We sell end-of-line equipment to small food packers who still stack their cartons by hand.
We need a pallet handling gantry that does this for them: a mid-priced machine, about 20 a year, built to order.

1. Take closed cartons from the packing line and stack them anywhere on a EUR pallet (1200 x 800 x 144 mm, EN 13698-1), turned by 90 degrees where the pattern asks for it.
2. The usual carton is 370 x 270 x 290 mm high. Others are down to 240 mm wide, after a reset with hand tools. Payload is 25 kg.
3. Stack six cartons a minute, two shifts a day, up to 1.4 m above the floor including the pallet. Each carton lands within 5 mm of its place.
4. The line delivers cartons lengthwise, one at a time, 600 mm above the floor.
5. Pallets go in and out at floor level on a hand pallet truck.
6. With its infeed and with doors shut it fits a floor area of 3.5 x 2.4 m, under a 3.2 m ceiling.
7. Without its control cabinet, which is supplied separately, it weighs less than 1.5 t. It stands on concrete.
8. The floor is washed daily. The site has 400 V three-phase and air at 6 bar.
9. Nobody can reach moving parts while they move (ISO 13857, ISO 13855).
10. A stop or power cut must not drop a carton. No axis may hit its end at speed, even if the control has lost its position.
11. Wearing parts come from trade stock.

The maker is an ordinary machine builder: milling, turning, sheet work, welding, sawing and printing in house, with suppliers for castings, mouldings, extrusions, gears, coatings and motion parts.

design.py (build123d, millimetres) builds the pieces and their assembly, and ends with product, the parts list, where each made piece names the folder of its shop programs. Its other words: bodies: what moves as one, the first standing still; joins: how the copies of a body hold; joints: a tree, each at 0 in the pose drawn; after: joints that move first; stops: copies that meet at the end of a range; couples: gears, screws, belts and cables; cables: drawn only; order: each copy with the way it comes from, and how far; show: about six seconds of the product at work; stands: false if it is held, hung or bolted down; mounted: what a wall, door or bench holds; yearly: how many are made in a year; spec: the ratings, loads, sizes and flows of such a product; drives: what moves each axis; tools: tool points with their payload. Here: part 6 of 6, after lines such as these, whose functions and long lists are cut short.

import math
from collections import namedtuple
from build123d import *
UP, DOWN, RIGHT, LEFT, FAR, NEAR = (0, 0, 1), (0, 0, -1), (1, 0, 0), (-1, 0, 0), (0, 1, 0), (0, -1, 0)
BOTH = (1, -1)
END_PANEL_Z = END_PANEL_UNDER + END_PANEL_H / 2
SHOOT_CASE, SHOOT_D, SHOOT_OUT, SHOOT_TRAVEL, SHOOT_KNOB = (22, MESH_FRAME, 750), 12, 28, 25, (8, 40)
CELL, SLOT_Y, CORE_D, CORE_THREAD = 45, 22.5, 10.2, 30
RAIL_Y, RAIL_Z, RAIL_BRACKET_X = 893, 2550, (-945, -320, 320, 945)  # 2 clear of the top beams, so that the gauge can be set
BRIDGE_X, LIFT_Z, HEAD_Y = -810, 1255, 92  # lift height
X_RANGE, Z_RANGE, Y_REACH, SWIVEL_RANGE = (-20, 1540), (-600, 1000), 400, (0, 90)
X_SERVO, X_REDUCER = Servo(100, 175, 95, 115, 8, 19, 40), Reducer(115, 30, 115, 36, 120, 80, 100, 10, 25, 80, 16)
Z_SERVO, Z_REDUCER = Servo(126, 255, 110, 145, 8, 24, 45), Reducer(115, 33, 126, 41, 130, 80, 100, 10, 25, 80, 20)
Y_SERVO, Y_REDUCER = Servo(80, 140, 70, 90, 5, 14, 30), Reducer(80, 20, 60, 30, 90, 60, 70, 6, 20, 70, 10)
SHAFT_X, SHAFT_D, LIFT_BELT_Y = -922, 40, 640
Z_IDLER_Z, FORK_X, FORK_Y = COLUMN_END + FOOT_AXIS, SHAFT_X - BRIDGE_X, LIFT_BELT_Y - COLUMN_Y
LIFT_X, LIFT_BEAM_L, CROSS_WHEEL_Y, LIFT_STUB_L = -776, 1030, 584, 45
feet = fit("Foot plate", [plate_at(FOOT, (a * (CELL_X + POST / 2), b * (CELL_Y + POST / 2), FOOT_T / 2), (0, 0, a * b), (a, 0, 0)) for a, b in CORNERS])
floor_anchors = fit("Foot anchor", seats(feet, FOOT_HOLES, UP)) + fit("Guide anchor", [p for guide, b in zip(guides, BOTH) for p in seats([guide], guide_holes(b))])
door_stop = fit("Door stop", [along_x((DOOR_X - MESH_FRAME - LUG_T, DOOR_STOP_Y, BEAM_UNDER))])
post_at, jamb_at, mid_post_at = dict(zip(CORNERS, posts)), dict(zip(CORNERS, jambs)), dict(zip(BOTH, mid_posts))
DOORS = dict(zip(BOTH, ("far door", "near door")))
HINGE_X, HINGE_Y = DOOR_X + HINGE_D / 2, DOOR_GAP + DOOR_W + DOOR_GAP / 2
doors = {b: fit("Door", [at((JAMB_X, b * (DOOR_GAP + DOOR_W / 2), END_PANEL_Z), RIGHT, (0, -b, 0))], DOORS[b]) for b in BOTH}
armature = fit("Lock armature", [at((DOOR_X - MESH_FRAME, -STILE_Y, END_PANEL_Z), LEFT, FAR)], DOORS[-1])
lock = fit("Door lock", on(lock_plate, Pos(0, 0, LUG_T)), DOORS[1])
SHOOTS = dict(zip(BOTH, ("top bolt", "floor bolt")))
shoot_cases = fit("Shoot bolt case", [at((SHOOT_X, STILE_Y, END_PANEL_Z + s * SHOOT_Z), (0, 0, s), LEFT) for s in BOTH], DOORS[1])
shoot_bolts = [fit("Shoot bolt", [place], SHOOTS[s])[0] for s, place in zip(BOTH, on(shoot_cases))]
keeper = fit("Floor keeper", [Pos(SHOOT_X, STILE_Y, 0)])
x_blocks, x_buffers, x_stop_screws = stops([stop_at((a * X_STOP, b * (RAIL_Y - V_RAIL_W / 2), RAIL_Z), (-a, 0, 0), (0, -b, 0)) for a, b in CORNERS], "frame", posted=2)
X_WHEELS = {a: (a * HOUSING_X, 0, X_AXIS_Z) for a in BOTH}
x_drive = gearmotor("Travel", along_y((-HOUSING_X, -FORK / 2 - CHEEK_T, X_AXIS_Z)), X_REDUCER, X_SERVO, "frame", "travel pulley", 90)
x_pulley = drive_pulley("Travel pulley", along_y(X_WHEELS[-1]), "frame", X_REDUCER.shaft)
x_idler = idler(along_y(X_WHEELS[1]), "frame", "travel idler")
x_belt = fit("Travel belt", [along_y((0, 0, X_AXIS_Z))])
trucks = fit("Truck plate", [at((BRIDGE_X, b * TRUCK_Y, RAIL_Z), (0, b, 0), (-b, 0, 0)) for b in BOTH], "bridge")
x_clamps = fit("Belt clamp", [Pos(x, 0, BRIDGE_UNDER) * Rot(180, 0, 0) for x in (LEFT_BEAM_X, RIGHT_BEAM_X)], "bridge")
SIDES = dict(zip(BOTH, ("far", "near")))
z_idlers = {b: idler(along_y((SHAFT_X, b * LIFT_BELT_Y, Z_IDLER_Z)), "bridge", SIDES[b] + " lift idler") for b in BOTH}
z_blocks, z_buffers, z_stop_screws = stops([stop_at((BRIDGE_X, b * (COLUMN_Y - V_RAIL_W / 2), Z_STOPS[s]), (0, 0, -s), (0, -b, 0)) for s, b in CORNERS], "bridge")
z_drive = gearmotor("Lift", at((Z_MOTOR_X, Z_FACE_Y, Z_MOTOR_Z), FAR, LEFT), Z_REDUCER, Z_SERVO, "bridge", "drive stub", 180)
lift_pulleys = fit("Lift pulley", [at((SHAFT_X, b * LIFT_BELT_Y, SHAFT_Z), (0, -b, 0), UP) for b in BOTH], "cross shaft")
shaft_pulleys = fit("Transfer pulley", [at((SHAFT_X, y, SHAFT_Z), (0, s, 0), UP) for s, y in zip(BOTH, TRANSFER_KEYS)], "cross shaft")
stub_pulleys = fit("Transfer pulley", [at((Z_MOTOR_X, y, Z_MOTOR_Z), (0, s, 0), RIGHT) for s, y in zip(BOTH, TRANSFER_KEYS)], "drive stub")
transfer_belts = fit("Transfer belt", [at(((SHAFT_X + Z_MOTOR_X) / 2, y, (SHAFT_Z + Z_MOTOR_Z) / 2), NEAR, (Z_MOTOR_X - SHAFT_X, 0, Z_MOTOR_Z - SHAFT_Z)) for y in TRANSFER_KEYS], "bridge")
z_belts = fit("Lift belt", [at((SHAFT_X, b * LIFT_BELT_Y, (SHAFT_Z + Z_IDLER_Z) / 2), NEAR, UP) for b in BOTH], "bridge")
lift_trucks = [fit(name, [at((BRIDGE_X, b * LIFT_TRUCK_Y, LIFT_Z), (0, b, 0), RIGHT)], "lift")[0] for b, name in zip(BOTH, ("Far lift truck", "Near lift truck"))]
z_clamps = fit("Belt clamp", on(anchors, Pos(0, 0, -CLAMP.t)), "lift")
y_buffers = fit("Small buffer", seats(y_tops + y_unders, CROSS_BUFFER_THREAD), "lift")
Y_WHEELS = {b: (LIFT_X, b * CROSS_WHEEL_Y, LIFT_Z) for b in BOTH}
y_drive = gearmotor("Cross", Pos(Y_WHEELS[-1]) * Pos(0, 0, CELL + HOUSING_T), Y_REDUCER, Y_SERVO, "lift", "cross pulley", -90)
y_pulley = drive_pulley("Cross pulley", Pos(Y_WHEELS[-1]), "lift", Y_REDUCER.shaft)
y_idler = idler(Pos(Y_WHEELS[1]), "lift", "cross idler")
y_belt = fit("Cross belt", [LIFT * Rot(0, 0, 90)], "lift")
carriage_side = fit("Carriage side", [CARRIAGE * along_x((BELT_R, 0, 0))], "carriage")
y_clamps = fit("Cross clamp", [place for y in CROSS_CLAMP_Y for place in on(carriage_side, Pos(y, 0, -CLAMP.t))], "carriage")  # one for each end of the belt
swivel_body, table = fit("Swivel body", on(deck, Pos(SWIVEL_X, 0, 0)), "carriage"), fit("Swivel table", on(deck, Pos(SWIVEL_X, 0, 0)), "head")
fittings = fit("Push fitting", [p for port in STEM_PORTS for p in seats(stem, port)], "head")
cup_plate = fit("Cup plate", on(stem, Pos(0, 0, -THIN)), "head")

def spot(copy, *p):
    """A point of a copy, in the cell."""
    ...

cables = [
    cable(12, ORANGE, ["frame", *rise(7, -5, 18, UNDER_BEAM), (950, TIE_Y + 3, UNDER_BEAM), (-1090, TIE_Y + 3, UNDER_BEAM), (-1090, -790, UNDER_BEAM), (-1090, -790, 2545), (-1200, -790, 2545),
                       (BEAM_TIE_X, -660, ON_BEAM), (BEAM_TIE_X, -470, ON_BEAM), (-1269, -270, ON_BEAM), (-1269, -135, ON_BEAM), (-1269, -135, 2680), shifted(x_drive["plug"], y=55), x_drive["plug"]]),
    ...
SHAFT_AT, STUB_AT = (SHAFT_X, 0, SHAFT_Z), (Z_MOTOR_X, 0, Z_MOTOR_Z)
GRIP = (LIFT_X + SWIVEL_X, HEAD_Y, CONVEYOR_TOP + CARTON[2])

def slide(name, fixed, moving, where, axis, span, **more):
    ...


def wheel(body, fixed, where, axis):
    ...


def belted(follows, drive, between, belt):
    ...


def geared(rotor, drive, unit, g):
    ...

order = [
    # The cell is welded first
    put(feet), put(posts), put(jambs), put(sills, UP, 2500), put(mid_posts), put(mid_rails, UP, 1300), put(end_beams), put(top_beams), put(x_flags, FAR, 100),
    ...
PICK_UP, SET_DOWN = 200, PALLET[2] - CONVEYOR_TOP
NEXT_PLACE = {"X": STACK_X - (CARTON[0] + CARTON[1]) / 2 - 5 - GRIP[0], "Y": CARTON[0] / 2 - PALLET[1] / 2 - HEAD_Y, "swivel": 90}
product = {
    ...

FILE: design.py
    "joints": [
        slide("X", "frame", "bridge", (BRIDGE_X, 0, RAIL_Z), RIGHT, X_RANGE),
        slide("Z", "bridge", "lift", (BRIDGE_X, 0, LIFT_Z), UP, Z_RANGE, after={"X": 800}),  # the bottom of the stroke is for the pallet, clear of the conveyor
        slide("Y", "lift", "carriage", (LIFT_X + SLOT_Y, HEAD_Y, LIFT_Z), FAR, (-Y_REACH - HEAD_Y, Y_REACH - HEAD_Y)),
        {**wheel("head", "carriage", GRIP, UP), "name": "swivel", "range": SWIVEL_RANGE},  # it rests at its two ends only
        wheel("travel pulley", "frame", X_WHEELS[-1], FAR), wheel("travel idler", "frame", X_WHEELS[1], FAR), wheel("travel rotor", "frame", X_WHEELS[-1], FAR),
        wheel("cross shaft", "bridge", SHAFT_AT, FAR), wheel("drive stub", "bridge", STUB_AT, FAR), wheel("lift rotor", "bridge", STUB_AT, FAR),
        *[wheel(SIDES[b] + " lift idler", "bridge", (SHAFT_X, b * LIFT_BELT_Y, Z_IDLER_Z), FAR) for b in BOTH],
        wheel("cross pulley", "lift", Y_WHEELS[-1], UP), wheel("cross idler", "lift", Y_WHEELS[1], UP), wheel("cross rotor", "lift", Y_WHEELS[-1], UP),
        *[{**wheel(DOORS[b], "frame", (HINGE_X, b * HINGE_Y, END_PANEL_Z), (0, 0, b)), "range": (0, 180), **first}
          for b, first in ((-1, {}), (1, {"after": {DOORS[-1]: 180, **dict.fromkeys(SHOOTS.values(), SHOOT_TRAVEL)}}))],
        *[slide(SHOOTS[s], DOORS[1], SHOOTS[s], spot([case], 0, 0, 0), (0, 0, -s), (0, SHOOT_TRAVEL), holds_by=[case, shoot]) for s, case, shoot in zip(BOTH, shoot_cases, shoot_bolts)],
        slide("release", "head", "carton", GRIP, DOWN, (0, -SET_DOWN), loose=True, after={"Z": -SET_DOWN}),
    ],
    # Each drive watches a braking ramp toward both ends from its absolute encoder, and trips if the axis is too fast for the way that is left.
    # Switches start that ramp anew, wherever the encoder puts the axis: the flags, 480 ahead of the travel's buffers and 270 ahead of the cross axis's,
    # and the lift's photocells, 130 ahead of its buffers.
    # The rubber buffers take the drives' peak force, or an axis that runs in at 0.3 m/s
    "stops": [{"joint": "X", "at": X_RANGE[0], "between": [trucks[0], x_buffers[2]]}, {"joint": "X", "at": X_RANGE[1], "between": [trucks[0], x_buffers[0]]},
              {"joint": "Z", "at": Z_RANGE[0], "between": [lift_trucks[0], z_buffers[2]]}, {"joint": "Z", "at": Z_RANGE[1], "between": [lift_trucks[0], z_buffers[0]]},
              *[{"joint": "Y", "at": b * Y_REACH - HEAD_Y, "between": [carriage_side[0], buffer]} for b, buffer in zip(BOTH, y_buffers)],
              *[{"joint": DOORS[b], "at": angle, "between": between} for b, shut in ((1, doors[1] + door_stop), (-1, armature + lock)) for angle, between in ((0, shut), (180, doors[b] + [post_at[1, b]]))],
              *[{"joint": SHOOTS[s], "at": end, "between": [shoot, case]} for s, case, shoot in zip(BOTH, shoot_cases, shoot_bolts) for end in (0, SHOOT_TRAVEL)]],
    # The axis belts are open lengths, with six teeth of each end in a clamp; they are drawn closed
    # The load hangs in the lift belts' upper strands; their loops round the foot idlers are tensioned to 300 N only, which bows a column by 1.3 mm
    "couples": [belted("travel pulley", "X", [x_clamps[0], x_pulley["wheel"]], x_belt[0]), belted("travel idler", "travel pulley", [x_idler["wheel"], x_pulley["wheel"]], x_belt[0]),
                geared("travel rotor", "travel pulley", x_drive, X_REDUCER),
                belted("cross shaft", "Z", [z_clamps[0], lift_pulleys[0]], z_belts[0]), *[belted("drive stub", "cross shaft", pulleys, belt) for *pulleys, belt in zip(stub_pulleys, shaft_pulleys, transfer_belts)],
                *[belted(SIDES[b] + " lift idler", "cross shaft", [z_idlers[b]["wheel"], pulley], belt) for b, pulley, belt in zip(BOTH, lift_pulleys, z_belts)],
                geared("lift rotor", "drive stub", z_drive, Z_REDUCER),
                belted("cross pulley", "Y", [y_clamps[0], y_pulley["wheel"]], y_belt[0]), belted("cross idler", "cross pulley", [y_idler["wheel"], y_pulley["wheel"]], y_belt[0]),
                geared("cross rotor", "cross pulley", y_drive, Y_REDUCER)],
    # 3000 rpm (travel 3900) and 392 mm a turn; forces are motor torque x ratio x 0.94 / 62.4 mm, the peaks limited by the drives, the cross axis's for the sake of the swivel ring.
    # The travel ramps at 2.5 m/s2, and at 4.5 in a safety stop, for the sake of its plastic rollers
    "drives": [{"joint": "X", "by": x_drive["servo"], "rated": 1200, "peak": 2200, "speed": 1600, "brake": True},
               {"joint": "Z", "by": z_drive["servo"], "rated": 2400, "peak": 4000, "speed": 980, "brake": True},
               {"joint": "Y", "by": y_drive["servo"], "rated": 360, "peak": 600, "speed": 1900},
               {"joint": "swivel", "by": swivel_body + table, "rated": 10, "peak": 10, "speed": 180}],
    "tools": [{"on": cup_plate[0], "at": GRIP, "payload_kg": 25}],
    "stands": False,  # bolted to the floor
    "mounted": feet + floor_anchors + keeper,
    "cables": cables,
    "order": order,
    "show": [{"move": {"Z": PICK_UP}, "seconds": 0.9}, {"move": NEXT_PLACE, "seconds": 2.2}, {"move": {"Z": SET_DOWN}, "seconds": 1.6},
             {"move": {"Z": 0, "release": -SET_DOWN}, "seconds": 1.3}],
    "spec": {"grams": 1000000, "volts": 400,
             "flows": [{"of": "air", "bar": 0.6, "in": spot(swivel_body, 0, 0, 27), "out": spot([fitting], 0, 0, 11), "bore": 4} for fitting in fittings]},  # vacuum, and the blow-off
}
